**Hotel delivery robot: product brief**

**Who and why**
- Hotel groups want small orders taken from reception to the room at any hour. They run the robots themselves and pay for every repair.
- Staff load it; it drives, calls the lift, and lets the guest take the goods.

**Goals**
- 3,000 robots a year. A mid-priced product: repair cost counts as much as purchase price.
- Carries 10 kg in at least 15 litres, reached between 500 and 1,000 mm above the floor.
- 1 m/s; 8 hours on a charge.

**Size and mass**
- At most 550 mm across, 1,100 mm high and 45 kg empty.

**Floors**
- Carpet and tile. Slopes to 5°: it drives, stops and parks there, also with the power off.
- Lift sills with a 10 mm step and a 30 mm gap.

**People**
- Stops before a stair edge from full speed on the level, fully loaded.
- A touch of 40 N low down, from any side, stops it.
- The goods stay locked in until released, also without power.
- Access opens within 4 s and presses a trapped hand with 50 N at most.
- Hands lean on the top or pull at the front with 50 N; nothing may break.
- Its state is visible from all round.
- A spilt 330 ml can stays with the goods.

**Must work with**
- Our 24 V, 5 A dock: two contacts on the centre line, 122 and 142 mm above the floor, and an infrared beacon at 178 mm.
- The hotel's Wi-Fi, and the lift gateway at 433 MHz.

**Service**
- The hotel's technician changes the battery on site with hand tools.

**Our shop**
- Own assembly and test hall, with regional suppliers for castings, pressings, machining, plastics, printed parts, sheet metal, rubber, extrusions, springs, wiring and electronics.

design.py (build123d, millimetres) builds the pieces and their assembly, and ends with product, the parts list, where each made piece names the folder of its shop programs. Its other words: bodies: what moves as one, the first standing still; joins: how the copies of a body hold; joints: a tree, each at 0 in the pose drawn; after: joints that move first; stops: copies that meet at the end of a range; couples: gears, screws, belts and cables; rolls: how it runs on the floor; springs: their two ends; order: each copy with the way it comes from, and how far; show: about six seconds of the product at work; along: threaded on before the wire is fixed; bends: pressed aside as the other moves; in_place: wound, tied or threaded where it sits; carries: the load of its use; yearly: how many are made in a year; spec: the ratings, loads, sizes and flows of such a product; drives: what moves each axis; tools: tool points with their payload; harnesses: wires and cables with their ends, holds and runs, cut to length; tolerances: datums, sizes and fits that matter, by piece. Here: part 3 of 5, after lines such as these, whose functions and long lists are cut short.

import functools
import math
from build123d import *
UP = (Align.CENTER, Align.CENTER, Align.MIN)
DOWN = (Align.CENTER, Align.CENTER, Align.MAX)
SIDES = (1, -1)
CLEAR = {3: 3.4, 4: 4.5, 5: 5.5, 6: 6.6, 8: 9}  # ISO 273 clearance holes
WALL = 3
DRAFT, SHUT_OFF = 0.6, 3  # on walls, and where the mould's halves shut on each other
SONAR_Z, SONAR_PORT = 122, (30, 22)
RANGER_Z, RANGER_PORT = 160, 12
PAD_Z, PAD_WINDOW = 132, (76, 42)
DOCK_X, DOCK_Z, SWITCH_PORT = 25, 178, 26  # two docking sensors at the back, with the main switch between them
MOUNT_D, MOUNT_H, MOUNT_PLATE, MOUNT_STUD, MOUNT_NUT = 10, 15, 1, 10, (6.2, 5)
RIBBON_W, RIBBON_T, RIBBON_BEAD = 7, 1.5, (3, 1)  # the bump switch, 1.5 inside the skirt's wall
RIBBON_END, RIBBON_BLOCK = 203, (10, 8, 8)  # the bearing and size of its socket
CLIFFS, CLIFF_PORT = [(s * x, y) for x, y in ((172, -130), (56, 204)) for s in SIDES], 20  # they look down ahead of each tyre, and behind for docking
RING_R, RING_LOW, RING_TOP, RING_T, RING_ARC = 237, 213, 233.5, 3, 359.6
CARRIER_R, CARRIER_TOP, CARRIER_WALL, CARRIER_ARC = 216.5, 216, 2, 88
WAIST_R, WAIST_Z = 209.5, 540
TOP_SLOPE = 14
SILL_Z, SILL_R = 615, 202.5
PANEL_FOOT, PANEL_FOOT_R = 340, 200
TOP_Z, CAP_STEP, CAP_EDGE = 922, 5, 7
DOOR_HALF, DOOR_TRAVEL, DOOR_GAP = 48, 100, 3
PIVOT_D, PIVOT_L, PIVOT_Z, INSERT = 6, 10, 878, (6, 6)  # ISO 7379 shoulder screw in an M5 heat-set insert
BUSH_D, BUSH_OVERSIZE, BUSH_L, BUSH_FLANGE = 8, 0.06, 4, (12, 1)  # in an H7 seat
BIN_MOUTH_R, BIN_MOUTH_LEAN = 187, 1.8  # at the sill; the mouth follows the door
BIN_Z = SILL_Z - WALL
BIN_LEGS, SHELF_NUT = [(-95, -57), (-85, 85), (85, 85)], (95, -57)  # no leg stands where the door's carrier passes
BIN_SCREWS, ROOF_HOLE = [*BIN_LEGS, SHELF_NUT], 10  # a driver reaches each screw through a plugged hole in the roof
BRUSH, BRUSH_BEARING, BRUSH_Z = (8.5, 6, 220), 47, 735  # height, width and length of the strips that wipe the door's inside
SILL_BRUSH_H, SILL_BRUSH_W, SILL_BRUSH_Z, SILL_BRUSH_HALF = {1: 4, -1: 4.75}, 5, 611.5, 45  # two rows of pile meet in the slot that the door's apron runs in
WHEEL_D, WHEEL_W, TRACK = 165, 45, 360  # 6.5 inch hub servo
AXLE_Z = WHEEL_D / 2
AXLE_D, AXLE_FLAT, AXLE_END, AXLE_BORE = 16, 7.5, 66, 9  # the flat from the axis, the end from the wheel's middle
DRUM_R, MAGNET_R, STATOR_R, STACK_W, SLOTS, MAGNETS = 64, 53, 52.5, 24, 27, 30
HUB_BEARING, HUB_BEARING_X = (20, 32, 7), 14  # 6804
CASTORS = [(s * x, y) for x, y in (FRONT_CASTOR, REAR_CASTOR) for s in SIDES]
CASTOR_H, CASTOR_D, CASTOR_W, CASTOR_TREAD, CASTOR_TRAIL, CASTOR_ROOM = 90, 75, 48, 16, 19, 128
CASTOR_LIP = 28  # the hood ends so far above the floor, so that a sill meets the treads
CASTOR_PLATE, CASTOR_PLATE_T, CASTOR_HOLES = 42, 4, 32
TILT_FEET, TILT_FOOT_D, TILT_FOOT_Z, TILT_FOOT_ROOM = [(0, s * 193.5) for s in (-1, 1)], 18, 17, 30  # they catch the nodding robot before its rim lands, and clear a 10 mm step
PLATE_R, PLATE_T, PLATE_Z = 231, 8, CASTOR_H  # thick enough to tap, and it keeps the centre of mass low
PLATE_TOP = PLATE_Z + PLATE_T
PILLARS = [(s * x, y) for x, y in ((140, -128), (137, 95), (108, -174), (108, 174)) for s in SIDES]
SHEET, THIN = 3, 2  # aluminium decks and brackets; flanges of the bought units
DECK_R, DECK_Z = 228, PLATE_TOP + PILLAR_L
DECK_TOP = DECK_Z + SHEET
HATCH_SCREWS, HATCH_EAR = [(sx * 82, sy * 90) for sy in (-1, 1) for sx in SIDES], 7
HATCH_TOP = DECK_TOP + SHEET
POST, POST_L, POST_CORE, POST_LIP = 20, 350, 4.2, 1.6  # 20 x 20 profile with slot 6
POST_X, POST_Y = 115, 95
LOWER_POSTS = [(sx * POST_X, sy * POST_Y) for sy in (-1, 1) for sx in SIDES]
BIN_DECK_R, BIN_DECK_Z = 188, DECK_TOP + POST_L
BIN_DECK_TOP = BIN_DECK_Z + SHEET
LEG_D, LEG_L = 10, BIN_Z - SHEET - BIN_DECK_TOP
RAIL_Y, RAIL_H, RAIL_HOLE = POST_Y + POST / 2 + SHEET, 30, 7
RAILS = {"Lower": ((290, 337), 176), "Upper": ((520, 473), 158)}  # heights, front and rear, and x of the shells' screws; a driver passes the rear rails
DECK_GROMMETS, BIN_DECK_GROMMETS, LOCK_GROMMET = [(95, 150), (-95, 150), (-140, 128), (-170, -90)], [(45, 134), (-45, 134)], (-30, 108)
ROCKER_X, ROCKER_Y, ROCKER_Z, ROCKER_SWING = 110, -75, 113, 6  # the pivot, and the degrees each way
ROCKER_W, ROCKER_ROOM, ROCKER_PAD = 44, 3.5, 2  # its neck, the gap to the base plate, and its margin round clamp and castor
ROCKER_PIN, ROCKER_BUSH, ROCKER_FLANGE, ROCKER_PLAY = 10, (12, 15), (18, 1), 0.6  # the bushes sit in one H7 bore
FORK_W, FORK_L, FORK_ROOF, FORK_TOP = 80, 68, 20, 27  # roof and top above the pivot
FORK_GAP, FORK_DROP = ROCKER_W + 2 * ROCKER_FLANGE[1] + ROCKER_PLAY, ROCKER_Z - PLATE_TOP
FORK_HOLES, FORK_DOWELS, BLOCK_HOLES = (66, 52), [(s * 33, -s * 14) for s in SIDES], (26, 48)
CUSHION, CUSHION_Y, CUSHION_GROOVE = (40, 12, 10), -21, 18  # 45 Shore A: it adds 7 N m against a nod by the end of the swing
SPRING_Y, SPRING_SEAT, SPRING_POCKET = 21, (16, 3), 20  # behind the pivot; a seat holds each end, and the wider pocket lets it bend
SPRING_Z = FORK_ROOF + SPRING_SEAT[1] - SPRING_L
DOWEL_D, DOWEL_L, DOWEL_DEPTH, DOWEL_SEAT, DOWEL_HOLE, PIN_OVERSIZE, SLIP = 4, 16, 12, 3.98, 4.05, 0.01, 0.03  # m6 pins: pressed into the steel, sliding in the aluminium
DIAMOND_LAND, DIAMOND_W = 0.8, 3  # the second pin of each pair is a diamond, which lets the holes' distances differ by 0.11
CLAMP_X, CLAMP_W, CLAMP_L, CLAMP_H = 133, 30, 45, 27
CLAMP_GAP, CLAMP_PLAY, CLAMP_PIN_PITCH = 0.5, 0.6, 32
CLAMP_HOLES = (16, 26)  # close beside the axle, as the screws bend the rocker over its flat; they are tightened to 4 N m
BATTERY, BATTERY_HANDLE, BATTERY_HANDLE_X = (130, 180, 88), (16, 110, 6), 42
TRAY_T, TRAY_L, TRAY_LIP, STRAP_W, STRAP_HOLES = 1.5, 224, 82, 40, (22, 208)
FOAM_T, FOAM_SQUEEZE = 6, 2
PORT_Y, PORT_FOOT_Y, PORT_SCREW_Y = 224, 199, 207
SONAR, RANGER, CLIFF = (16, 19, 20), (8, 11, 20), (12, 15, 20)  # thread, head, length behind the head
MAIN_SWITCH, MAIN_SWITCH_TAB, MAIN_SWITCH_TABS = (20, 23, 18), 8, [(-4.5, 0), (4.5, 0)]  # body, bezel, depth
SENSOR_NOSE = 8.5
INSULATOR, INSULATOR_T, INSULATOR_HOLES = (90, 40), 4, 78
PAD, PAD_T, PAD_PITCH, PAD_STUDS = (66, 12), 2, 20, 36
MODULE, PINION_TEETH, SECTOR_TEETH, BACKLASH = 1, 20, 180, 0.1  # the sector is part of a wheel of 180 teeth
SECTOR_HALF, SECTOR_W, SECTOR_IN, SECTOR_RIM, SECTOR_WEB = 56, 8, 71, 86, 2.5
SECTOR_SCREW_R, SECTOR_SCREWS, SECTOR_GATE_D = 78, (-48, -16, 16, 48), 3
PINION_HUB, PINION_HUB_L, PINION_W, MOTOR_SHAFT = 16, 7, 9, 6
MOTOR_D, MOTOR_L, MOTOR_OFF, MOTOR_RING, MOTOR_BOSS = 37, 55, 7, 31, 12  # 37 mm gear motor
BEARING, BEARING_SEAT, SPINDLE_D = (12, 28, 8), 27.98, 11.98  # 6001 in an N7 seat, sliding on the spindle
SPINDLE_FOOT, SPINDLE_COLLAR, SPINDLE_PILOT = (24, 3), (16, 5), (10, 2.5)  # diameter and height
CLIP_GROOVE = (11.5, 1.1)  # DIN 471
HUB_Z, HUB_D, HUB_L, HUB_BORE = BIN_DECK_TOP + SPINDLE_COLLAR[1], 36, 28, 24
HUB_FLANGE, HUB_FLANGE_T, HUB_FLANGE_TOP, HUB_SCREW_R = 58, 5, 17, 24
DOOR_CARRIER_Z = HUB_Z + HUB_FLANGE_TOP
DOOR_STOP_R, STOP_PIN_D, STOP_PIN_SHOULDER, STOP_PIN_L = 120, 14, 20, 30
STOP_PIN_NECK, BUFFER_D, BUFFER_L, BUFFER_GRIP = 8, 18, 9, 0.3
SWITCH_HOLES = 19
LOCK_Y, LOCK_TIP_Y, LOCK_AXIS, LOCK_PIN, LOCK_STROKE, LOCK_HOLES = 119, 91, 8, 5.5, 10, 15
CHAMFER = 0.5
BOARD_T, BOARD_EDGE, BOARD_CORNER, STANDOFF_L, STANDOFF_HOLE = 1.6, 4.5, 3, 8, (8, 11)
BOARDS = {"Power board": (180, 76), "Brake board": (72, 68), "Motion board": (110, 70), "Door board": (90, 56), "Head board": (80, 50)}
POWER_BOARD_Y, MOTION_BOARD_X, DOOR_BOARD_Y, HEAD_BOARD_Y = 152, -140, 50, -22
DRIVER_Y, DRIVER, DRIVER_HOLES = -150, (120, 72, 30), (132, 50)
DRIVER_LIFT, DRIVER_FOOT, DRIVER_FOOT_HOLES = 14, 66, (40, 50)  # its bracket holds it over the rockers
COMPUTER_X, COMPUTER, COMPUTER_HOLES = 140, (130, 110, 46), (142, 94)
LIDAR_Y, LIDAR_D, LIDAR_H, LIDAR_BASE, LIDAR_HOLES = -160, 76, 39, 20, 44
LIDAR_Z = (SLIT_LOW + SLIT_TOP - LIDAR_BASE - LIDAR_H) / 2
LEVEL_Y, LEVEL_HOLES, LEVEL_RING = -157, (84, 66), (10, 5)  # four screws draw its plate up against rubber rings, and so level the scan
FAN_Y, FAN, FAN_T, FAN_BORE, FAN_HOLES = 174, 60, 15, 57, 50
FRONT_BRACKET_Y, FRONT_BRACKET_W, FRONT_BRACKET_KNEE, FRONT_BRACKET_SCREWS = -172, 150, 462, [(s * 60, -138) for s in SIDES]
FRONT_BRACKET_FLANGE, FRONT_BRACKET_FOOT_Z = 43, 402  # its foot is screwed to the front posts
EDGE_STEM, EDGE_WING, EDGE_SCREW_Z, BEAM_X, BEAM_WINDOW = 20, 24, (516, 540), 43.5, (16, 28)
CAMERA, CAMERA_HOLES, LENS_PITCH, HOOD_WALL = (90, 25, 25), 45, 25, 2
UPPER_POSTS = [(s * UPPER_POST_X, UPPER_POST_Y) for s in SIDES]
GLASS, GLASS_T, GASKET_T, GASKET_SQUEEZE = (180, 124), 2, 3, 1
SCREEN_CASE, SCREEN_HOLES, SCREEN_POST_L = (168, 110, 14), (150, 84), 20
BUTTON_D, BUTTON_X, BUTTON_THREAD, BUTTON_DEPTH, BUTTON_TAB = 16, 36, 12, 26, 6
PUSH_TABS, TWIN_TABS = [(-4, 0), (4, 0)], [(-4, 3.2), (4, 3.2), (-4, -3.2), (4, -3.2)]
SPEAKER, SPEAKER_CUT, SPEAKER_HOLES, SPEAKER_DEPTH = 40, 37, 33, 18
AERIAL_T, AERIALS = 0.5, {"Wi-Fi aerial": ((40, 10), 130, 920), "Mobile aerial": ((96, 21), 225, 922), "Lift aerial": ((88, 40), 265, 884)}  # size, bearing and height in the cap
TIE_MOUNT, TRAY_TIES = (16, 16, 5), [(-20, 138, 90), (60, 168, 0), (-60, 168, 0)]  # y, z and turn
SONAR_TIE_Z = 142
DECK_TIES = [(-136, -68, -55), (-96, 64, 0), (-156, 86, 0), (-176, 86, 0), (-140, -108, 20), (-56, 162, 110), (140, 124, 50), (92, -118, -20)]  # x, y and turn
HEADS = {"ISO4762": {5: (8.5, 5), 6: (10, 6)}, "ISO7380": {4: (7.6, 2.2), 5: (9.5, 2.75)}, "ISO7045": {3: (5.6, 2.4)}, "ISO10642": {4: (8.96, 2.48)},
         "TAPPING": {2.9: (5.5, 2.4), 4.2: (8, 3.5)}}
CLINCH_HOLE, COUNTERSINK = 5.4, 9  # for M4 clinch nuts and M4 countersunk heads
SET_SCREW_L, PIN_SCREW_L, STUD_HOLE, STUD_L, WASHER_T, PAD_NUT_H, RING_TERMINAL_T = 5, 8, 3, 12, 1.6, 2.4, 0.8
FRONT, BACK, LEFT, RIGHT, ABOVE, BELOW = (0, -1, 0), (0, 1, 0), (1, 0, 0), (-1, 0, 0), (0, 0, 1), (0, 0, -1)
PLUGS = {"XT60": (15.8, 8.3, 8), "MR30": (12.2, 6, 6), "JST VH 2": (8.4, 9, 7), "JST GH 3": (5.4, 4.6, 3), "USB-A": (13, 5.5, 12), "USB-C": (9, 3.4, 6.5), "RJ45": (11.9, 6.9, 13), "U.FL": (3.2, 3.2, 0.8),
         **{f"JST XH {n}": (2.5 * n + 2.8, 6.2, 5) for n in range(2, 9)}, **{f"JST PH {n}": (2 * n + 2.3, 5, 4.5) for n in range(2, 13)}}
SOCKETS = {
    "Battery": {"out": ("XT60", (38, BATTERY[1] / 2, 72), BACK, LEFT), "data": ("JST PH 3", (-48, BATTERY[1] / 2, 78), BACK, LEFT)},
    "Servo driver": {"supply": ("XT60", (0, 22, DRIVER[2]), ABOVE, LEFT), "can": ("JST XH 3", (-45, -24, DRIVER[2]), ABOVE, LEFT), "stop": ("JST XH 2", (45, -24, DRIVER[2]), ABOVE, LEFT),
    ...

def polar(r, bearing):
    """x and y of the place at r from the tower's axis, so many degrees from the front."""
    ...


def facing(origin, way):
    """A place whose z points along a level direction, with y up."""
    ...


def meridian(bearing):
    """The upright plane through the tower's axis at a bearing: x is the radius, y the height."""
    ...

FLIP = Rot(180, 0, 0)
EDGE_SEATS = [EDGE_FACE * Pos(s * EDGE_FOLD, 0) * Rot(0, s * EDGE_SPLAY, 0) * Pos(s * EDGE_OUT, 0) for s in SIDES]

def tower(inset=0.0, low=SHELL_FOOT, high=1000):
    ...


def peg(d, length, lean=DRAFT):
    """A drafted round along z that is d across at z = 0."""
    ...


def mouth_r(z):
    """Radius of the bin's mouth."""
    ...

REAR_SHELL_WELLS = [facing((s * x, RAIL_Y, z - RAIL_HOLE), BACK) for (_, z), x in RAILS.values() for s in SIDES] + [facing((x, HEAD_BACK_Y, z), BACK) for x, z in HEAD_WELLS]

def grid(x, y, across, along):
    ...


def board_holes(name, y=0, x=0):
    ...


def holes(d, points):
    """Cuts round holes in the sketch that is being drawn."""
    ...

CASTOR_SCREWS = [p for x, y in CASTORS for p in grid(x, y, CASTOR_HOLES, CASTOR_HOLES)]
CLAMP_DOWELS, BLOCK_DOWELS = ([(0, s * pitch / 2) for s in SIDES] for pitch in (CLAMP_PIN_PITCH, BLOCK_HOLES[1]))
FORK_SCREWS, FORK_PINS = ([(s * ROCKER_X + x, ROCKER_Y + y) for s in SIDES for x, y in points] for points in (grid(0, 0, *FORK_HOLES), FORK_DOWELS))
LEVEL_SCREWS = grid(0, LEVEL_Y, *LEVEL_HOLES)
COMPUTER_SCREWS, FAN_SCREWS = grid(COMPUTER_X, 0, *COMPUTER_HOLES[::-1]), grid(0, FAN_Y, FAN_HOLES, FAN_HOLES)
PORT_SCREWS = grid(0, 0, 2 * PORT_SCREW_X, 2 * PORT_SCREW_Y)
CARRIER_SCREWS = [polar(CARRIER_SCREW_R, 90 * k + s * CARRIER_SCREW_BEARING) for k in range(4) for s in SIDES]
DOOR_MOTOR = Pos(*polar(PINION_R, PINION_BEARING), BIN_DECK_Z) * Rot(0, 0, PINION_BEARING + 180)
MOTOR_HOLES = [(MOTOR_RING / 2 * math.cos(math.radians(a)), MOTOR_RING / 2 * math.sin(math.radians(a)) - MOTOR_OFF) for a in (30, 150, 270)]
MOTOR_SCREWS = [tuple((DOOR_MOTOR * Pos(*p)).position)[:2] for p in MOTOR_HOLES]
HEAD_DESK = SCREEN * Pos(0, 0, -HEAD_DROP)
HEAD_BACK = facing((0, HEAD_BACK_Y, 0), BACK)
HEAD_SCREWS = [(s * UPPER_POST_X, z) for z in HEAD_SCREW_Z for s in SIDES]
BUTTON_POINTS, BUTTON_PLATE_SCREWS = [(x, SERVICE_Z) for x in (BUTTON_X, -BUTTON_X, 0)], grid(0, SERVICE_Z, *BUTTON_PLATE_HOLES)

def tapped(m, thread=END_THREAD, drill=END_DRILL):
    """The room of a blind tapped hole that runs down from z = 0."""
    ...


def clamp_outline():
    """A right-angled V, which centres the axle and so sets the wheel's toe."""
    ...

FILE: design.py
def make_axle_clamp():
    """Built about the axle; it stops short of the rocker."""
    with BuildPart() as clamp:
        with BuildSketch(Plane.YZ):
            Polygon(*clamp_outline(), align=None)
        extrude(amount=CLAMP_W / 2, both=True)
        with GridLocations(*CLAMP_HOLES, 2, 2):
            Hole(CLEAR[5] / 2)
        with Locations(CLAMP_DOWELS):
            Hole(DOWEL_HOLE / 2)
    return clamp.part


def tube(bore, d, length):
    with BuildPart() as ring:
        Cylinder(d / 2, length, align=UP)
        Hole(bore / 2)
    return ring.part


def make_levelling_ring():
    return tube(CLEAR[3], *LEVEL_RING)


def make_door_stop():
    """A rubber sleeve that grips its pin."""
    with BuildPart() as sleeve:
        add(peg(BUFFER_D, BUFFER_L, -DRAFT))
        Hole((STOP_PIN_NECK - BUFFER_GRIP) / 2)
    return sleeve.part


def make_stop_pin():
    with BuildPart() as pin:
        Cylinder(STOP_PIN_D / 2, STOP_PIN_SHOULDER, align=UP)
        Cylinder(STOP_PIN_NECK / 2, STOP_PIN_L, align=UP)
        ends = pin.edges().filter_by(GeomType.CIRCLE).sort_by(Axis.Z)
        chamfer([ends[0], ends[-1]], CHAMFER)
        add(FLIP * tapped(5), mode=Mode.SUBTRACT)
    return pin.part


def make_bearing_spacer():
    return tube(BEARING[0] + 0.2, SPINDLE_COLLAR[0], HUB_L - 2 * BEARING[2])

def make_door_spindle():
    with BuildPart() as spindle:
        Cylinder(SPINDLE_PILOT[0] / 2, SPINDLE_PILOT[1], align=DOWN)
        for d, top in (SPINDLE_FOOT, SPINDLE_COLLAR, (SPINDLE_D, LEG_L)):
            Cylinder(d / 2, top, align=UP)
        ends = spindle.edges().filter_by(GeomType.CIRCLE).sort_by(Axis.Z)
        chamfer([ends[0], ends[-1]], CHAMFER)
        with Locations((0, 0, SPINDLE_COLLAR[1] + HUB_L)):
            add(tube(CLIP_GROOVE[0], HUB_D, CLIP_GROOVE[1]), mode=Mode.SUBTRACT)
        add([Pos(0, 0, LEG_L) * tapped(4), Pos(0, 0, -SPINDLE_PILOT[1]) * FLIP * tapped(6)], mode=Mode.SUBTRACT)
    return spindle.part


def make_door_hub():
    with BuildPart() as hub:
        Cylinder(HUB_D / 2, HUB_L, align=UP)
        with Locations((0, 0, HUB_FLANGE_TOP)):
            Cylinder(HUB_FLANGE / 2, HUB_FLANGE_T, align=DOWN)
        with Locations(Pos(0, 0, HUB_L), FLIP):
            CounterBoreHole(HUB_BORE / 2, BEARING_SEAT / 2, BEARING[2])
        rims = hub.edges().filter_by(GeomType.CIRCLE).group_by(Axis.Z)
        chamfer(rims[0] + rims[-1], CHAMFER)
        with PolarLocations(HUB_SCREW_R, 4, 45):
            Hole(4 / 2)
    return hub.part


# Door gearing


def toothed(teeth, first, count):
    """A face with so many involute teeth of a wheel of 'teeth', the first at that angle from x; 20 degrees pressure angle."""
    pitch, step, pressure = MODULE * teeth / 2, 360 / teeth, math.radians(20)
    base, root, tip = pitch * math.cos(pressure), pitch - 1.25 * MODULE, pitch + MODULE
    involute = lambda r: math.tan(a := math.acos(min(base / r, 1))) - a
    half = lambda r: math.degrees((math.pi * MODULE / 2 - BACKLASH) / 2 / pitch + involute(pitch) - involute(r))
    point = lambda r, angle: Vector(r, 0).rotate(Axis.Z, angle)
    start = max(base, root)
    with BuildLine() as tooth:
        for s in SIDES:
            ThreePointArc(*[point(r, s * half(r)) for r in (start, pitch, tip)])
            if start > root:
                Line(point(root, s * half(root)), point(start, s * half(start)))
        Line(point(tip, -half(tip)), point(tip, half(tip)))
        Line(point(root, half(root)), point(root, step - half(root)))
    with BuildSketch() as wheel:
        with BuildLine():
            add([edge.rotate(Axis.Z, first + k * step) for k in range(count) for edge in tooth.edges()])
            if count < teeth:
                Polyline(point(root, first - half(root)), point(root, first - step + half(root)), (0, 0), point(root, first + count * step - half(root)))
        make_face()
    return wheel.sketch


def make_door_pinion():
    with BuildPart() as pinion:
        Cylinder(PINION_HUB / 2, PINION_HUB_L, align=DOWN)
        chamfer(pinion.edges().sort_by(Axis.Z)[0], CHAMFER)
        extrude(toothed(PINION_TEETH, 0, PINION_TEETH), amount=PINION_W, dir=ABOVE)
        Hole(MOTOR_SHAFT / 2)
        with Locations(facing((0, 0, -PINION_HUB_L / 2), BACK)):
            Cylinder(3 / 2, PINION_HUB, align=UP, mode=Mode.SUBTRACT)
    return pinion.part


def make_door_sector():
    """Its web lies against the carrier at z = 0."""
    step = 360 / SECTOR_TEETH
    with BuildPart() as sector:
        extrude(toothed(SECTOR_TEETH, -90 - SECTOR_HALF + step / 2, round(2 * SECTOR_HALF / step)), amount=SECTOR_W, dir=BELOW)
        Hole(SECTOR_IN)
        add(Pos(0, 0, -SECTOR_WEB) * FLIP * peg(2 * SECTOR_RIM, SECTOR_W, 2), mode=Mode.SUBTRACT)
        with Locations([Pos(*polar(SECTOR_SCREW_R, bearing), -SECTOR_W) for bearing in SECTOR_SCREWS]):
            add(peg(6.2, SECTOR_W, 2))
            Hole(2.3 / 2)
    return sector.part


# Circuit boards


def bare_board(name):
    with BuildPart() as board:
        with BuildSketch():
            RectangleRounded(*BOARDS[name], BOARD_CORNER)
            holes(3.2, board_holes(name))
        extrude(amount=BOARD_T)
    return board.part


def make_power_board():
    return bare_board("Power board")


def make_brake_board():
    return bare_board("Brake board")


def make_motion_board():
    return bare_board("Motion board")


def make_door_board():
    return bare_board("Door board")


def make_head_board():
    return bare_board("Head board")


# Bought units


def cut_sockets(unit):
    """Sinks a unit's sockets into the part that is being built."""
    for plug, mouth_at, out, row in SOCKETS[unit].values():
        with Locations(Plane(mouth_at, x_dir=row, z_dir=out).location):
            Box(*PLUGS[plug], align=DOWN, mode=Mode.SUBTRACT)
            if plug == "XT60":
                with Locations((0, 0, -0.5)), GridLocations(7.2, 0, 2, 1):  # its pins
                    Cylinder(1.75, PLUGS[plug][2], align=DOWN)


def make_hub_motor_stator():
    """The wheel's parts are built about its middle, with z outward and y up."""
    shoulder = TRACK / 2 - CLAMP_X - CLAMP_W / 2
    with BuildPart() as stator:
        with BuildSketch():
            Circle(STATOR_R - 16)
            with PolarLocations(STATOR_R - 10, SLOTS):
                Rectangle(17, 4)
            with PolarLocations(STATOR_R - 1.3, SLOTS):
                Rectangle(2, 9.5)
            with PolarLocations(24, 6):
                Circle(6, mode=Mode.SUBTRACT)
        extrude(amount=STACK_W / 2, both=True)
        Cylinder(AXLE_D / 2, AXLE_END, align=DOWN)
        chamfer(stator.edges().sort_by(Axis.Z)[0], CHAMFER)
        with Locations((0, AXLE_FLAT, -shoulder)):
            Box(AXLE_D, AXLE_D, AXLE_END, align=(Align.CENTER, Align.MIN, Align.MAX), mode=Mode.SUBTRACT)
        with Locations((0, 0, -shoulder)):
            Cylinder(HUB_BEARING[0] / 2 - 0.03, shoulder + HUB_BEARING_X + HUB_BEARING[2] - 1, align=UP)
        with Locations((0, 0, -AXLE_END)):  # the cable leaves here
            Cylinder(AXLE_BORE / 2, 1, align=UP, mode=Mode.SUBTRACT)
    return stator.part


def make_hub_motor_winding():
    with BuildPart() as winding:
        with PolarLocations(STATOR_R - 9, SLOTS):
            Box(11, 8, STACK_W + 6)
        with Locations((0, 0, -STACK_W / 2 - 3.5)):  # the ring of connections
            add(tube(2 * STATOR_R - 27, 2 * STATOR_R - 20, 2))
        with PolarLocations(STATOR_R - 9, SLOTS):
            Box(12, 4, STACK_W, mode=Mode.SUBTRACT)
    return winding.part


def make_hub_motor_encoder():
    with BuildPart() as board:
        add(tube(44, 70, 1.2))
        with Locations((0, 0, 1.2)), PolarLocations(30, 4, 0, 100):  # three Hall sensors and the read head
            Box(4, 4, 1.5, align=UP)
    return board.part


def make_hub_motor_rotor():
    face, wall = WHEEL_W / 2, 5
    with BuildPart() as rotor:
        with BuildSketch(Plane.XZ):
            Polygon((0, face + 1), (0, HUB_BEARING_X + HUB_BEARING[2]), (HUB_BEARING[1] / 2, HUB_BEARING_X + HUB_BEARING[2]), (HUB_BEARING[1] / 2, HUB_BEARING_X), (20, HUB_BEARING_X),
                    (22, face - wall), (MAGNET_R + 3, face - wall), (MAGNET_R + 3, wall - face), (DRUM_R, wall - face), (DRUM_R, face), (DRUM_R - 6, face), (DRUM_R - 10, face - 2),
                    (26, face - 2), (20, face + 1), align=None)
        revolve(axis=Axis.Z)
        with PolarLocations(MAGNET_R + 2, MAGNETS):
            Box(4, 10, STACK_W)
    return rotor.part


def make_hub_motor_cover():
    face, wall = WHEEL_W / 2, 5
    with BuildPart() as cover:
        with BuildSketch(Plane.XZ):
            Polygon((11, -face - 1), (20, -face - 1), (26, 2 - face), (DRUM_R, 2 - face), (DRUM_R, wall - face), (21, wall - face), (20, -HUB_BEARING_X), (HUB_BEARING[1] / 2, -HUB_BEARING_X),
                    (HUB_BEARING[1] / 2, -HUB_BEARING_X - HUB_BEARING[2]), (11, -HUB_BEARING_X - HUB_BEARING[2]), align=None)
        revolve(axis=Axis.Z)
        with Locations((0, 0, 2 - face)), PolarLocations(DRUM_R - 4, 6):  # heads of its screws
            Cylinder(3, 2, align=DOWN)
    return cover.part


def make_hub_motor_bearing():
    return tube(*HUB_BEARING)


def make_tyre():
    with BuildPart() as tyre:
        Cylinder(WHEEL_D / 2, WHEEL_W)
        fillet(tyre.edges().filter_by(GeomType.CIRCLE), 9)
        Hole(DRUM_R)
    return tyre.part


CASTOR_AXLE = facing((0, CASTOR_TRAIL, CASTOR_D / 2 - CASTOR_H), LEFT)


def make_castor_mount():
    with BuildPart() as mount:
        with BuildSketch():
            RectangleRounded(CASTOR_PLATE, CASTOR_PLATE, 4)
            holes(CLEAR[5], grid(0, 0, CASTOR_HOLES, CASTOR_HOLES))
        extrude(amount=-CASTOR_PLATE_T)
        Cylinder(15, 9, align=DOWN)  # ball race
        Cylinder(4, 30, align=DOWN)  # swivel pin
    return mount.part


def make_castor_hood():
    web = CASTOR_W - 2 * CASTOR_TREAD - 0.6
    with BuildPart() as hood:
        with BuildSketch(Plane(CASTOR_AXLE)):
            Circle(CASTOR_D / 2 + 3)
            Rectangle(3 * CASTOR_D, 3 * CASTOR_D, rotation=35, align=(Align.CENTER, Align.MAX), mode=Mode.SUBTRACT)
            with Locations((0, CASTOR_LIP - CASTOR_D / 2)):
                Rectangle(3 * CASTOR_D, CASTOR_D, align=(Align.CENTER, Align.MAX), mode=Mode.SUBTRACT)
        extrude(amount=CASTOR_W / 2 - 0.5, both=True)
        with Locations((0, 0, -9.1)):
            Cylinder(9, 25, align=DOWN)
        with Locations(CASTOR_AXLE):
            Cylinder(0.3 * CASTOR_D, web)
            with Locations([(0, 0, s * (web + CASTOR_W) / 2) for s in SIDES]):
                Cylinder(CASTOR_D / 2 + 1, CASTOR_W, mode=Mode.SUBTRACT)
            Hole(3.1)
        Cylinder(4.1, 30.2, align=DOWN, mode=Mode.SUBTRACT)
    return hood.part


def make_castor_wheels():
    with BuildPart() as wheels:
        with Locations([(0, 0, s * (CASTOR_W - CASTOR_TREAD) / 2) for s in SIDES]):
            Cylinder(CASTOR_D / 2, CASTOR_TREAD)
        Cylinder(3, CASTOR_W - 8)
        fillet(wheels.edges().filter_by(GeomType.CIRCLE).group_by(SortBy.RADIUS)[-1], 2.5)
        with Locations([(0, 0, s * CASTOR_W / 2 - 1.5) for s in SIDES]):
            add(tube(12, CASTOR_D - 16, 3), mode=Mode.SUBTRACT)
    return wheels.part


def make_battery():
    with BuildPart() as pack:
        Box(*BATTERY, align=UP)
        fillet(pack.edges(), 4)
        with Locations([(s * BATTERY_HANDLE_X, 0, BATTERY[2]) for s in SIDES]):  # two carrying straps
            Box(*BATTERY_HANDLE, align=UP)
            Box(BATTERY_HANDLE[0], BATTERY_HANDLE[1] - 20, BATTERY_HANDLE[2] - 2, align=UP, mode=Mode.SUBTRACT)
        cut_sockets("Battery")
    return pack.part


def flanged_case(size, screws):
    with BuildPart() as case:
        with BuildSketch():
            RectangleRounded(screws[0] + 11, size[1], 3)
            holes(CLEAR[4], grid(0, 0, *screws))
        extrude(amount=THIN)
        with BuildSketch():
            RectangleRounded(*size[:2], 3)
        extrude(amount=size[2])
    return case.part


def make_servo_driver():
    with BuildPart() as driver:
        add(flanged_case(DRIVER, DRIVER_HOLES))
        with Locations((0, -14, DRIVER[2])), GridLocations(6, 0, 10, 1):  # cooling fins
            Box(3.5, 44, 6, align=DOWN, mode=Mode.SUBTRACT)
        cut_sockets("Servo driver")
    return driver.part


def make_computer():
    with BuildPart() as computer:
        add(flanged_case(COMPUTER, COMPUTER_HOLES))
        with Locations((0, 0, COMPUTER[2])), GridLocations(7, 0, 17, 1):  # cooling fins
            Box(4.5, COMPUTER[1], 9, align=DOWN, mode=Mode.SUBTRACT)
        cut_sockets("Computer")
    return computer.part


def make_lidar():
    with BuildPart() as lidar:
        Cylinder(LIDAR_D / 2 - 3, LIDAR_H, align=UP)  # the window that the laser turns in
        fillet(lidar.edges().sort_by(Axis.Z)[-1], 3)
        Cylinder(LIDAR_D / 2, LIDAR_BASE, align=UP)
        with Locations((0, LIDAR_D / 2 - 3, 0)):
            Box(20, 10, 18, align=UP)
        with GridLocations(LIDAR_HOLES, LIDAR_HOLES, 2, 2):
            Cylinder(3 / 2, 6, align=UP, mode=Mode.SUBTRACT)
        cut_sockets("Lidar")
    return lidar.part


def make_depth_camera():
    with BuildPart() as camera:
        with BuildSketch():
            SlotOverall(*CAMERA[:2])
        extrude(amount=CAMERA[2])
        with Locations([(x, 0, CAMERA[2]) for x in (-LENS_PITCH, 0, LENS_PITCH)]):  # two infrared imagers, with the projector between them
            Hole(4.5, 1)
        with GridLocations(CAMERA_HOLES, 0, 2, 1):
            Cylinder(3 / 2, 4.5, align=UP, mode=Mode.SUBTRACT)
        cut_sockets("Depth camera")
    return camera.part


def barrel_sensor(thread, head, length):
    with BuildPart() as sensor:
        Cylinder(head / 2, SENSOR_NOSE, align=UP)
        chamfer(sensor.edges().sort_by(Axis.Z)[-1], CHAMFER)
        Cylinder(thread / 2, length, align=DOWN)
    return sensor.part


def make_sonar():
    with BuildPart() as sonar:
        add(barrel_sensor(*SONAR))
        cut_sockets("Sonar")
    return sonar.part


def make_infrared_sensor():
    with BuildPart() as sensor:
        add(barrel_sensor(*RANGER))
        cut_sockets("Infrared sensor")
    return sensor.part


def make_cliff_sensor():
    with BuildPart() as sensor:
        add(barrel_sensor(*CLIFF))
        cut_sockets("Cliff sensor")
    return sensor.part


def make_edge_sensor():
    with BuildPart() as sensor:
        add(barrel_sensor(*CLIFF))
        with Locations((0, 0, SENSOR_NOSE)):  # its lens
            Hole(3.5, 1)
        cut_sockets("Edge sensor")
    return sensor.part


def make_bump_switch():
    """Built with its socket at the front; its tail folds on to the top of the base plate."""
    middle = PLATE_Z + PLATE_T / 2
    with BuildPart() as ribbon:
        with BuildSketch(meridian(-2)):
            with Locations((PLATE_R, middle)):
                Rectangle(RIBBON_T, RIBBON_W, align=(Align.MIN, Align.CENTER))
                Rectangle(RIBBON_T + RIBBON_BEAD[1], RIBBON_BEAD[0], align=(Align.MIN, Align.CENTER))
        revolve(axis=Axis.Z, revolution_arc=359)
        with Locations((0, -PLATE_R, middle)):
            Box(RIBBON_W, 0.6, PLATE_T, align=(Align.CENTER, Align.MAX, Align.MIN))
        with Locations((0, -PLATE_R, PLATE_TOP)):
            Box(*RIBBON_BLOCK, align=(Align.CENTER, Align.MIN, Align.MIN))
        cut_sockets("Bump switch")
    return ribbon.part


def make_skirt_mount_stud():
    """The mount's parts are built on the face that lies against the base plate."""
    with BuildPart() as stud:
        Cylinder(MOUNT_D / 2 - 0.3, MOUNT_PLATE, align=UP)
        Cylinder(4 / 2, MOUNT_STUD, align=DOWN)
        chamfer(stud.edges().sort_by(Axis.Z)[0], CHAMFER)
    return stud.part


def make_skirt_mount_rubber():
    with BuildPart() as rubber:
        with Locations((0, 0, MOUNT_H / 2)):
            Cylinder(MOUNT_D / 2, MOUNT_H - 2 * MOUNT_PLATE)
        with Locations((0, 0, MOUNT_H)):
            Hole(MOUNT_NUT[0] / 2, MOUNT_NUT[1] + 0.5)
    return rubber.part


def make_skirt_mount_nut():
    with BuildPart() as nut:
        with Locations((0, 0, MOUNT_H)):
            Cylinder(MOUNT_D / 2 - 0.3, MOUNT_PLATE, align=DOWN)
            Cylinder(MOUNT_NUT[0] / 2, MOUNT_NUT[1] + 0.5, align=DOWN)
            Hole(4 / 2, MOUNT_NUT[1])
    return nut.part


def make_main_switch():
    body, bezel, depth = MAIN_SWITCH
    with BuildPart() as switch:
        Cylinder(bezel / 2, 2, align=UP)
        Cylinder(body / 2 - 2, 5, align=UP)  # the rocker
        Cylinder(body / 2, depth, align=DOWN)
        with BuildSketch(Plane.YZ):  # two sprung barbs
            Polygon((-body / 2 - 0.6, -SHEET), (1 - body / 2, -12), (body / 2 - 1, -12), (body / 2 + 0.6, -SHEET), align=None)
        extrude(amount=2, both=True)
        with Locations([(x, y, -depth) for x, y in MAIN_SWITCH_TABS]):
            Box(0.8, 6.3, MAIN_SWITCH_TAB, align=DOWN)
    return switch.part


def make_fan():
    with BuildPart() as fan:
        with BuildSketch():
            RectangleRounded(FAN, FAN, 4)
            Circle(FAN_BORE / 2, mode=Mode.SUBTRACT)
            holes(4.3, grid(0, 0, FAN_HOLES, FAN_HOLES))
        extrude(amount=FAN_T)
        with PolarLocations(FAN / 4, 3):  # struts
            Box(FAN / 2 - 2, 4, 2, align=UP)
        Cylinder(14, FAN_T - 1, align=UP)
        with Locations((0, 0, 8.5)), PolarLocations(20, 7):
            Box(14.5, 12, 1, rotation=(45, 0, 0))
    return fan.part


def make_door_motor():
    with BuildPart() as motor:
        with Locations((0, -MOTOR_OFF, 0)):
            Cylinder(MOTOR_D / 2, 24, align=DOWN)  # gearbox
            Cylinder(MOTOR_D / 2 - 1.2, MOTOR_L, align=DOWN)
            Cylinder(7, MOTOR_L + 13, align=DOWN)  # encoder magnet
        with Locations((0, -MOTOR_OFF, -MOTOR_L - 2.5)):
            Cylinder(16, BOARD_T, align=DOWN)  # encoder board
            with Locations((0, -11, 0)):
                Box(16, 6.5, 7.5, align=DOWN)
        Cylinder(MOTOR_BOSS / 2, 6, align=UP)
        Cylinder(MOTOR_SHAFT / 2 + 0.03, 12, mode=Mode.SUBTRACT)
        with Locations(MOTOR_HOLES):
            Cylinder(3 / 2, 4, align=DOWN, mode=Mode.SUBTRACT)
        cut_sockets("Door motor")
    return motor.part


def make_door_motor_shaft():
    with BuildPart() as shaft:
        with Locations((0, 0, 21)):
            Cylinder(MOTOR_SHAFT / 2 - 0.01, 26.9, align=DOWN)
        chamfer(shaft.edges().sort_by(Axis.Z)[-1], CHAMFER)
        with Locations((0, MOTOR_SHAFT / 2 - 0.5, 9)):
            Box(MOTOR_SHAFT, MOTOR_SHAFT, 12, align=(Align.CENTER, Align.MIN, Align.MIN), mode=Mode.SUBTRACT)
    return shaft.part


def make_end_switch():
    """A slotted light barrier, with x along the tower's radius."""
    with BuildPart() as switch:
        with BuildSketch():
            SlotOverall(SWITCH_HOLES + 7, 7)
            holes(3.2, [(s * SWITCH_HOLES / 2, 0) for s in SIDES])
        extrude(amount=3)
        Box(13, 7, 12, align=UP)
        with Locations((0, 0, 3)):
            Box(6, 7, 12, align=UP, mode=Mode.SUBTRACT)
        Box(6.6, 10, 6, align=DOWN)
        cut_sockets("End switch")
    return switch.part


def make_lock_solenoid():
    with BuildPart() as solenoid:
        Box(16, 30, 15, align=UP)
        with Locations((0, 0, 4)):
            Box(16, 26, 15, align=UP, mode=Mode.SUBTRACT)
        with Locations(facing((0, 0, LOCK_AXIS), BACK)):
            Cylinder(6.5, 26)  # coil
            Hole(LOCK_PIN / 2 + 0.1)
        with GridLocations(0, LOCK_HOLES, 1, 2):
            Cylinder(3 / 2, 4, align=UP, mode=Mode.SUBTRACT)
    return solenoid.part


def make_lock_pin():
    """Drawn out, as the solenoid's own spring holds it."""
    tip = LOCK_TIP_Y - LOCK_Y
    with BuildPart() as pin:
        with Locations(facing((0, tip, LOCK_AXIS), BACK)):
            Cylinder(LOCK_PIN / 2, 16 - tip, align=UP)
        chamfer(pin.edges().sort_by(Axis.Y)[0], 1)
        with Locations(facing((0, 15, LOCK_AXIS), BACK)):
            Cylinder(LOCK_PIN / 2 + 2, 1, align=UP)
    return pin.part


def make_touchscreen():
    with BuildPart() as glass:
        with BuildSketch():
            RectangleRounded(*GLASS, 3)
        extrude(amount=GLASS_T)
    return glass.part


def make_screen_computer():
    with BuildPart() as case:
        Box(*SCREEN_CASE, align=DOWN)
        fillet(case.edges().filter_by(Axis.Z), 3)
        with Locations([(x, y, -SCREEN_CASE[2]) for x, y in grid(0, 0, *SCREEN_HOLES)]):
            Cylinder(3 / 2, 7, align=UP, mode=Mode.SUBTRACT)
        cut_sockets("Screen computer")
    return case.part


def make_speaker():
    with BuildPart() as speaker:
        with BuildSketch():
            RectangleRounded(SPEAKER, SPEAKER, 3)
            holes(3.2, grid(0, 0, SPEAKER_HOLES, SPEAKER_HOLES))
        extrude(amount=THIN)
        Cone(13, SPEAKER_CUT / 2 - 0.5, 8, align=DOWN)  # basket
        Cylinder(13, SPEAKER_DEPTH, align=DOWN)  # magnet
        with Locations((0, 0, THIN)):
            Cone(5, SPEAKER_CUT / 2 - 2, 6, align=DOWN, mode=Mode.SUBTRACT)
    return speaker.part


def button_body(collar, collar_h, tabs):
    with BuildPart() as body:
        Cylinder(collar / 2, collar_h, align=UP)
        chamfer(body.edges().sort_by(Axis.Z)[-1], 0.8)
        Cylinder(6, collar_h + 0.5, align=UP)
        Cylinder(BUTTON_D / 2, BUTTON_THREAD, align=DOWN)
        Cylinder(BUTTON_D / 2 - 0.8, BUTTON_DEPTH, align=DOWN)
        with Locations([(x, y, -BUTTON_DEPTH) for x, y in tabs]):
            Box(0.5, 2.8, BUTTON_TAB, align=DOWN)
    return body.part


def make_power_button():
    return button_body(18, 2, PUSH_TABS)


def make_release_button():
    return button_body(18, 2, TWIN_TABS)


def make_stop_button():
    return button_body(20, 5, TWIN_TABS)


def make_stop_button_head():
    with BuildPart() as head:
        with Locations((0, 0, 13)):
            Cylinder(15, 14, align=UP)
        fillet(head.edges().sort_by(Axis.Z)[-1], 7)
        with Locations((0, 0, 5.5)):
            Cylinder(6, 10, align=UP)
    return head.part


def make_aerial(size, bearing, z):
    """As it lies on the inside of the cap's wall, in line with the sloping top."""
    slope = TOP_SLOPE * polar(1, bearing)[0]
    with BuildPart() as aerial:
        with BuildSketch(Plane(facing((0, 0, z), (*polar(1, bearing), 0)))):
            RectangleRounded(*size, 2, rotation=slope)
        extrude(amount=WAIST_R)
        add(tower(CAP_STEP + WALL), mode=Mode.INTERSECT)
        add(tower(CAP_STEP + WALL + AERIAL_T), mode=Mode.SUBTRACT)
    return aerial.part


def make_brush_strip():
    with BuildPart() as brush:
        Box(BRUSH[1], BRUSH[2], 1.5, align=UP)
        Box(2.5, BRUSH[2], BRUSH[0], align=UP)
    return brush.part


def sill_brush(base_r, lean, way):
    """Stuck to a cone of that radius and lean; way is 1 if the pile stands outward."""
    height, width = SILL_BRUSH_H[way], SILL_BRUSH_W
    with BuildPart() as brush:
        with BuildSketch(meridian(-SILL_BRUSH_HALF)):
            with Locations(Pos(base_r, SILL_BRUSH_Z) * Rot(0, 0, lean - 90 * way)):
                Rectangle(width, 0.8, align=(Align.CENTER, Align.MIN))
                Rectangle(width - 1, height, align=(Align.CENTER, Align.MIN))
        revolve(axis=Axis.Z, revolution_arc=2 * SILL_BRUSH_HALF)
    return brush.part


def make_inner_sill_brush():
    return sill_brush(mouth_r(SILL_BRUSH_Z) + WALL, BIN_MOUTH_LEAN, 1)


def make_outer_sill_brush():
    flare = (SILL_R - PANEL_FOOT_R) / (SILL_Z - PANEL_FOOT)
    return sill_brush(SILL_R - WALL - flare * (SILL_Z - SILL_BRUSH_Z), -math.degrees(flare), -1)


def make_tie_mount():
    with BuildPart() as mount:
        Box(*TIE_MOUNT[:2], 1.5, align=UP)
        Box(5, 10, TIE_MOUNT[2], align=UP)
        with Locations((0, 0, 1.5)):
            Box(5, 5, 2, align=UP, mode=Mode.SUBTRACT)
    return mount.part


# Standard parts


def make_grommet(hole, bore, flange):
    with BuildPart() as grommet:
        with Locations((0, 0, SHEET)):
            Cylinder(flange / 2, 2, align=UP)
        Cylinder(hole / 2, SHEET, align=UP)
        Cone(hole / 2 - 0.5, (hole + flange) / 4, 3, align=DOWN)  # the lip that is pushed through
        Hole(bore / 2)
        fillet(grommet.edges().group_by(Axis.Z)[-1], 0.8)
    return grommet.part


def make_screw(kind, d, length):
    head_d, head_h = HEADS[kind][d]
    with BuildPart() as screw:
        if kind == "ISO10642":
            Cone(d / 2, head_d / 2, head_h, align=DOWN)
        else:
            Cylinder(head_d / 2, head_h, align=UP)
            fillet(screw.edges().sort_by(Axis.Z)[-1], head_h * (0.1 if kind == "ISO4762" else 0.6))
        Cylinder(d / 2, length, align=DOWN)
        with BuildSketch(screw.faces().sort_by(Axis.Z)[-1]):
            RegularPolygon(0.4 * d, 6)
        extrude(amount=-head_h / 2, mode=Mode.SUBTRACT)
    return screw.part


def make_set_screw(m, length):
    with BuildPart() as screw:
        Cylinder(m / 2, length, align=DOWN)
        with BuildSketch():
            RegularPolygon(m / 4, 6, major_radius=False)
        extrude(amount=-2, mode=Mode.SUBTRACT)
    return screw.part


def make_dowel(d, length):
    with BuildPart() as pin:
        Cylinder((d + PIN_OVERSIZE) / 2, length)
        chamfer(pin.edges().filter_by(GeomType.CIRCLE), d / 10)
    return pin.part


def make_diamond_pin():
    """Its head bears only on two lands, toward +x and -x."""
    tip = DOWEL_D / 2 * DIAMOND_W / (DIAMOND_W - DIAMOND_LAND)
    with BuildPart() as pin:
        add(make_dowel(DOWEL_D, DOWEL_L))
        with BuildSketch():
            Circle(DOWEL_D)
            Polygon((tip, 0), (0, DIAMOND_W / 2), (-tip, 0), (0, -DIAMOND_W / 2), align=None, mode=Mode.SUBTRACT)
        extrude(amount=DOWEL_L, mode=Mode.SUBTRACT)
    return pin.part


def make_shoulder_screw(d, length, m, thread_l, head_d, head_h):
    with BuildPart() as screw:
        Cylinder(m / 2, thread_l, align=DOWN)
        Cylinder(d / 2 - 0.01, length, align=UP)
        with Locations((0, 0, length)):
            Cylinder(head_d / 2, head_h, align=UP)
        ends = screw.edges().filter_by(GeomType.CIRCLE).sort_by(Axis.Z)
        chamfer([ends[0], ends[-1]], CHAMFER)
        with BuildSketch(Plane.XY.offset(length + head_h)):
            RegularPolygon(d / 4, 6, major_radius=False)
        extrude(amount=-head_h / 2, mode=Mode.SUBTRACT)
    return screw.part


def make_nut(m, flats, height, collar=0.0):
    with BuildPart() as nut:
        with BuildSketch():
            RegularPolygon(flats / 2, 6, major_radius=False)
        extrude(amount=height)
        Cylinder(0.46 * flats, height + collar, align=UP)
        Hole(m / 2)
    return nut.part


def make_clinch_nut():
    with BuildPart() as nut:
        Cylinder(7.9 / 2, 2, align=UP)
        Cylinder(CLINCH_HOLE / 2, 0.9, align=DOWN)
        Hole(4 / 2)
    return nut.part


def make_standoff(length):
    with BuildPart() as standoff:
        with BuildSketch():
            RegularPolygon(5.5 / 2, 6, major_radius=False)
        extrude(amount=length)
        Cylinder(3 / 2, 6, align=DOWN)
        with Locations((0, 0, length)):
            Hole(3 / 2, 6)
    return standoff.part


def make_pad_stud():
    with BuildPart() as stud:
        Cylinder(STUD_HOLE / 2, STUD_L, align=UP)
        chamfer(stud.edges().sort_by(Axis.Z)[-1], 0.3)
    return stud.part


def make_flanged_bush(bore, d, length, flange):
    with BuildPart() as bush:
        Cylinder((d + BUSH_OVERSIZE) / 2, length - flange[1], align=DOWN)
        chamfer(bush.edges().sort_by(Axis.Z)[0], 0.4)
        Cylinder(flange[0] / 2, flange[1], align=UP)
        Hole(bore / 2 + 0.03)
    return bush.part


def make_circlip():
    with BuildPart() as clip:
        with BuildSketch():
            with Locations((0, 0.4)):
                Circle(CLIP_GROOVE[0] / 2 + 1.5)
            with Locations((-3.3, -6.6), (3.3, -6.6)):
                Circle(1.8)
                Circle(0.8, mode=Mode.SUBTRACT)
            Circle(CLIP_GROOVE[0] / 2, mode=Mode.SUBTRACT)
            Rectangle(3.3, 12, align=(Align.CENTER, Align.MAX), mode=Mode.SUBTRACT)
        extrude(amount=1)
    return clip.part


def make_insert():
    with BuildPart() as insert:
        Cylinder(INSERT[0] / 2, INSERT[1], align=DOWN)
        Hole(5 / 2)
    return insert.part


def make_flange_nut():
    with BuildPart() as nut:
        add(make_nut(4, 7, 4.6))
        add(tube(4, 10, 0.9))
    return nut.part


def make_hole_plug():
    shank = ROOF_HOLE / 2 - 0.05
    with BuildPart() as plug:
        with BuildSketch(Plane.XZ):
            Polygon((0, 0), (shank - 1, 0), (shank - 1, -9), (shank - 0.5, -9), (shank + 0.35, -WALL - 0.8), (shank, -WALL), (shank, 0), (6.5, 0), (6.5, 1.2), (0, 1.5), align=None)
        revolve(axis=Axis.Z)
        with Locations((0, 0, -0.8)), PolarLocations(shank, 4):  # slots between its fingers
            Box(shank, 1.4, 9, align=DOWN, mode=Mode.SUBTRACT)
    return plug.part


def make_bearing_outer_ring():
    """With the balls and seals, which lie back from its faces."""
    with BuildPart() as ring:
        add(tube(HUB_BORE - 0.5, *BEARING[1:]))
        with Locations((0, 0, 0.3)):
            add(tube(17.2, HUB_BORE, BEARING[2] - 0.6))
    return ring.part


# Where each copy stands


def upright(points, z):
    return [Pos(x, y, z) for x, y in points]


def inverted(points, z):
    return [Pos(x, y, z) * FLIP for x, y in points]


def pin_pair(face, points):
    """Places for a dowel and a diamond pin; the diamond's lands lie across the line between them."""
    (x0, y0), (x1, y1) = points
    return [face * Pos(x, y) * Rot(0, 0, math.degrees(math.atan2(x0 - x1, y1 - y0))) for x, y in points]


def on(place, places):
    return [place * p for p in places]


def raised(places, dz):
    return [p * Pos(0, 0, dz) for p in places]


HERE = [Location()]
HALF_TURN, QUARTER_TURN = Rot(0, 0, 180), Rot(0, 0, 90)
WHEELS = [facing((s * TRACK / 2, 0, AXLE_Z), (s, 0, 0)) for s in SIDES]
PIVOTS = [Pos(s * ROCKER_X, ROCKER_Y, ROCKER_Z) for s in SIDES]
CLAMPS = [Pos(s * CLAMP_X, 0, AXLE_Z) for s in SIDES]
PIN_PAIRS = [pin_pair(*seat) for pivot, clamp in zip(PIVOTS, CLAMPS) for seat in ((pivot * Pos(0, 0, -FORK_DROP), BLOCK_DOWELS), (clamp * Pos(0, 0, AXLE_FLAT) * FLIP, CLAMP_DOWELS))]
PIN_PAIRS += [pin_pair(pivot * Pos(0, 0, -FORK_DROP), FORK_DOWELS) for pivot in PIVOTS]
DRIVER_SCREWS = grid(0, DRIVER_Y, *DRIVER_HOLES)
BRACKET_FEET = [facing((s * POST_X, SHEET - RAIL_Y, FRONT_BRACKET_FOOT_Z), FRONT) for s in SIDES]
PADS = facing((0, PORT_Y, PAD_Z), BACK)
STUDS = on(PADS, inverted(grid(0, 0, PAD_STUDS, PAD_PITCH), 0))
RANGERS = [facing((0, -PORT_Y, RANGER_Z), FRONT), *[facing((s * DOCK_X, PORT_Y, DOCK_Z), BACK) for s in SIDES]]
RAIL_FACES = {name: [facing((0, s * (RAIL_Y - SHEET), z), (0, s, 0)) for s, z in zip((-1, 1), heights)] for name, (heights, _) in RAILS.items()}
RAIL_SEATS = [face * Pos(s * POST_X, 0) for ladder in zip(*RAIL_FACES.values()) for face in ladder for s in SIDES]

BUTTONS = on(HEAD_BACK, upright(BUTTON_POINTS, STANDOFF_L + SHEET))
BOARD_SEATS = {"Power board": [Pos(0, POWER_BOARD_Y, PLATE_TOP)], "Brake board": raised(PIVOTS, FORK_TOP), "Motion board": [Pos(MOTION_BOARD_X, 0, DECK_TOP) * QUARTER_TURN],
               "Door board": [Pos(0, DOOR_BOARD_Y, BIN_DECK_Z) * FLIP], "Head board": [HEAD_DESK * Pos(0, HEAD_BOARD_Y, -SHEET) * FLIP]}
STANDOFFS = [p for name, seats in BOARD_SEATS.items() for seat in seats for p in on(seat, upright(board_holes(name), 0))]
PINION = DOOR_MOTOR * Pos(0, 0, DOOR_CARRIER_Z - 1 - PINION_W - BIN_DECK_Z)
JAMBS = [facing((*polar(mouth_r(BRUSH_Z) + WALL, s * BRUSH_BEARING), BRUSH_Z), (*polar(1, s * BRUSH_BEARING), 0)) * Rot(-BIN_MOUTH_LEAN, 0, 0) for s in SIDES]
BATTERY_Z = PLATE_TOP + TRAY_T

PLACES = {
    "Base plate": [Pos(0, 0, PLATE_Z)],
    "Castor mount": upright(CASTORS, PLATE_Z),
    "Castor hood": upright(CASTORS, PLATE_Z),
    "Castor wheels": [p * CASTOR_AXLE for p in upright(CASTORS, PLATE_Z)],
    "Castor screw": inverted(CASTOR_SCREWS, PLATE_Z - CASTOR_PLATE_T),
    "Rocker": [Pos(0, 0, PLATE_Z), Pos(0, 0, PLATE_TOP) * Rot(0, 180, 0)],
    "Rocker block": PIVOTS,
    "Block screw": [p for pivot in PIVOTS for p in on(pivot, inverted(grid(0, 0, *BLOCK_HOLES), PLATE_Z - ROCKER_Z))],
    "Rocker bush": [pivot * facing((s * ROCKER_W / 2, 0, 0), (s, 0, 0)) for pivot in PIVOTS for s in SIDES],
    "Rocker cushion": [pivot * Pos(0, CUSHION_Y, FORK_ROOF - CUSHION[2]) for pivot in PIVOTS],
    "Rocker spring": [pivot * Pos(0, SPRING_Y, SPRING_Z) for pivot in PIVOTS],
    "Rocker fork": PIVOTS,
    "Fork screw": inverted(FORK_SCREWS, PLATE_Z),
    "Rocker pin": [pivot * facing((0, 0, 0), LEFT) for pivot in PIVOTS],
    "Pin screw": [pivot * Pos(FORK_HOLES[0] / 2, 0, -(ROCKER_PIN + PIN_OVERSIZE) / 2 - PIN_SCREW_L) * FLIP for pivot in PIVOTS],
    "Dowel": [first for first, _ in PIN_PAIRS],
    "Diamond pin": [second for _, second in PIN_PAIRS],
    "Axle clamp": CLAMPS,
    "Clamp screw": [p for clamp in CLAMPS for p in on(clamp, inverted(grid(0, 0, *CLAMP_HOLES), AXLE_FLAT - CLAMP_GAP - CLAMP_H))],
    **{name: WHEELS for name in ("Hub motor stator", "Hub motor winding", "Hub motor rotor", "Hub motor cover", "Tyre")},
    "Hub motor encoder": raised([p * FLIP for p in WHEELS], STACK_W / 2),
    "Hub motor bearing": raised([p * turn for p in WHEELS for turn in (Location(), FLIP)], HUB_BEARING_X),
    "Battery tray": [Pos(0, 0, PLATE_TOP)],
    "Battery": [Pos(0, 0, BATTERY_Z)],
    "Battery pad": [Pos(0, 0, BATTERY_Z + BATTERY[2] - FOAM_SQUEEZE)],
    "Battery strap": [Pos(0, 0, BATTERY_Z)],
    "Strap screw": upright(grid(0, 0, *STRAP_HOLES), BATTERY_Z + TRAY_T),
    "Driver bracket": [Pos(0, DRIVER_Y, PLATE_TOP)],
    "Driver bracket screw": upright(grid(0, DRIVER_Y, *DRIVER_FOOT_HOLES), PLATE_TOP + TRAY_T),
    "Servo driver": [Pos(0, DRIVER_Y, PLATE_TOP + DRIVER_LIFT)],
    "Driver screw": upright(DRIVER_SCREWS, PLATE_TOP + DRIVER_LIFT + THIN),
    **{name: raised(seats, STANDOFF_L) for name, seats in BOARD_SEATS.items()},
    "Board standoff": STANDOFFS + on(HEAD_BACK, upright(BUTTON_PLATE_SCREWS, 0)),
    "Board screw": raised(STANDOFFS, STANDOFF_L + BOARD_T),
    "Sonar bracket": [HALF_TURN],
    "Charge bracket": HERE,
    "Port bracket screw": upright(PORT_SCREWS, PLATE_TOP + SHEET),
    "Sonar": [facing((0, -PORT_Y, SONAR_Z), FRONT)],
    "Sonar nut": [facing((0, SHEET - PORT_Y, SONAR_Z), BACK)],
    "Infrared sensor": RANGERS,
    "Infrared sensor nut": raised([p * FLIP for p in RANGERS], SHEET),
    "Cliff sensor": inverted(CLIFFS, PLATE_Z),
    "Cliff sensor nut": upright(CLIFFS, PLATE_TOP),
    "Edge bracket": HERE,
    "Edge bracket screw": [facing((0, FRONT_BRACKET_Y + 2 * SHEET, z), BACK) for z in EDGE_SCREW_Z],
    "Edge sensor": EDGE_SEATS,
    "Edge sensor nut": raised([p * FLIP for p in EDGE_SEATS], SHEET),
    "Main switch": [facing((0, PORT_Y, DOCK_Z), BACK)],
    "Pad insulator": [PADS],
    "Insulator screw": on(PADS, upright([(s * INSULATOR_HOLES / 2, 0) for s in SIDES], INSULATOR_T)),
    "Charging pad": on(PADS, upright([(0, s * PAD_PITCH / 2) for s in (-1, 1)], INSULATOR_T)),
    "Pad stud": raised(STUDS, -INSULATOR_T - PAD_T),
    "Pad nut": STUDS + raised(STUDS[::2], PAD_NUT_H + RING_TERMINAL_T),
    "Deck pillar": upright(PILLARS, PLATE_TOP),
    "Tilt foot": inverted(TILT_FEET, PLATE_Z),
    "Tilt foot screw": upright(TILT_FEET, PLATE_TOP),
    "Pillar screw": inverted(PILLARS, PLATE_Z),
    "Deck screw": upright(PILLARS, DECK_TOP),
    "Base deck": [Pos(0, 0, DECK_Z)],
    "Clinch nut": inverted(COMPUTER_SCREWS + HATCH_SCREWS + FAN_SCREWS, DECK_Z) + raised([p * FLIP for p in REAR_SHELL_WELLS], SHEET) + upright(FRONT_BRACKET_SCREWS, BIN_DECK_TOP)
    + inverted([SHELF_NUT], BIN_Z - SHEET) + inverted(DRIVER_SCREWS, PLATE_TOP + DRIVER_LIFT - TRAY_T),
    "Grommet": upright(DECK_GROMMETS, DECK_Z) + upright(BIN_DECK_GROMMETS, BIN_DECK_Z),
    "Small grommet": upright([LOCK_GROMMET], BIN_DECK_Z),
    "Tie mount": [Pos(s * (BATTERY[0] / 2 + 2 * TRAY_T), y, z) * Rot(0, s * 90, 0) * Rot(0, 0, turn) for y, z, turn in TRAY_TIES for s in SIDES]
    + [Pos(x, y, DECK_TOP) * Rot(0, 0, turn) for x, y, turn in DECK_TIES]
    + [Pos(*polar(75, bearing), BIN_DECK_Z) * Rot(0, 0, bearing + 180) * FLIP for bearing in (0, DOOR_TRAVEL)]
    + [facing((0, SHEET - PORT_Y, SONAR_TIE_Z), BACK) * QUARTER_TURN],
    "Lidar plate": [Pos(0, 0, LIDAR_Z - SHEET)],
    "Levelling ring": upright(LEVEL_SCREWS, (LIDAR_Z + DECK_Z - LEVEL_RING[1]) / 2),
    "Levelling screw": upright(LEVEL_SCREWS, DECK_TOP),
    "Lidar": [Pos(0, LIDAR_Y, LIDAR_Z) * Rot(0, 0, -90)],
    "Lidar screw": inverted(grid(0, LIDAR_Y, LIDAR_HOLES, LIDAR_HOLES), LIDAR_Z - SHEET),
    "Hatch cover": [Pos(0, 0, DECK_TOP)],
    "Hatch screw": upright(HATCH_SCREWS, HATCH_TOP),
    "Computer": [Pos(COMPUTER_X, 0, DECK_TOP) * QUARTER_TURN],
    "Computer screw": upright(COMPUTER_SCREWS, DECK_TOP + THIN),
    "Fan": [Pos(0, FAN_Y, DECK_TOP)],
    "Fan screw": upright(FAN_SCREWS, DECK_TOP + FAN_T),
    "Light carrier": [Rot(0, 0, 90 * k) for k in range(4)],
    "Light carrier screw": upright(CARRIER_SCREWS, DECK_TOP + CARRIER_WALL),
    "LED strip": HERE,
    "Light recess": HERE,
    "Light diffuser": [Pos(0, 0, RING_LOW)],
    "Post": upright(LOWER_POSTS, DECK_TOP) + upright(UPPER_POSTS, BIN_DECK_TOP),
    "Post screw": inverted(LOWER_POSTS, DECK_Z) + upright(LOWER_POSTS, BIN_DECK_TOP) + inverted(UPPER_POSTS, BIN_DECK_Z),
    "Lower rail": RAIL_FACES["Lower"],
    "Upper rail": RAIL_FACES["Upper"],
    "Post nut": raised([p * FLIP for p in RAIL_SEATS + on(HEAD_BACK, upright(HEAD_SCREWS, -SHEET)) + BRACKET_FEET], POST),
    "Rail screw": raised(RAIL_SEATS, SHEET),
    "Bin deck": [Pos(0, 0, BIN_DECK_Z)],
    "Door spindle": [Pos(0, 0, BIN_DECK_TOP)],
    "Spindle washer": inverted([(0, 0)], BIN_DECK_Z),
    "Spindle screw": inverted([(0, 0)], BIN_DECK_Z - WASHER_T),
    "Door motor": [DOOR_MOTOR],
    "Door motor shaft": [DOOR_MOTOR],
    "Door motor screw": upright(MOTOR_SCREWS, BIN_DECK_TOP),
    "Door pinion": [PINION],
    "Set screw": [PINION * facing((0, MOTOR_SHAFT / 2 - 0.5 + SET_SCREW_L, -PINION_HUB_L / 2), BACK)],
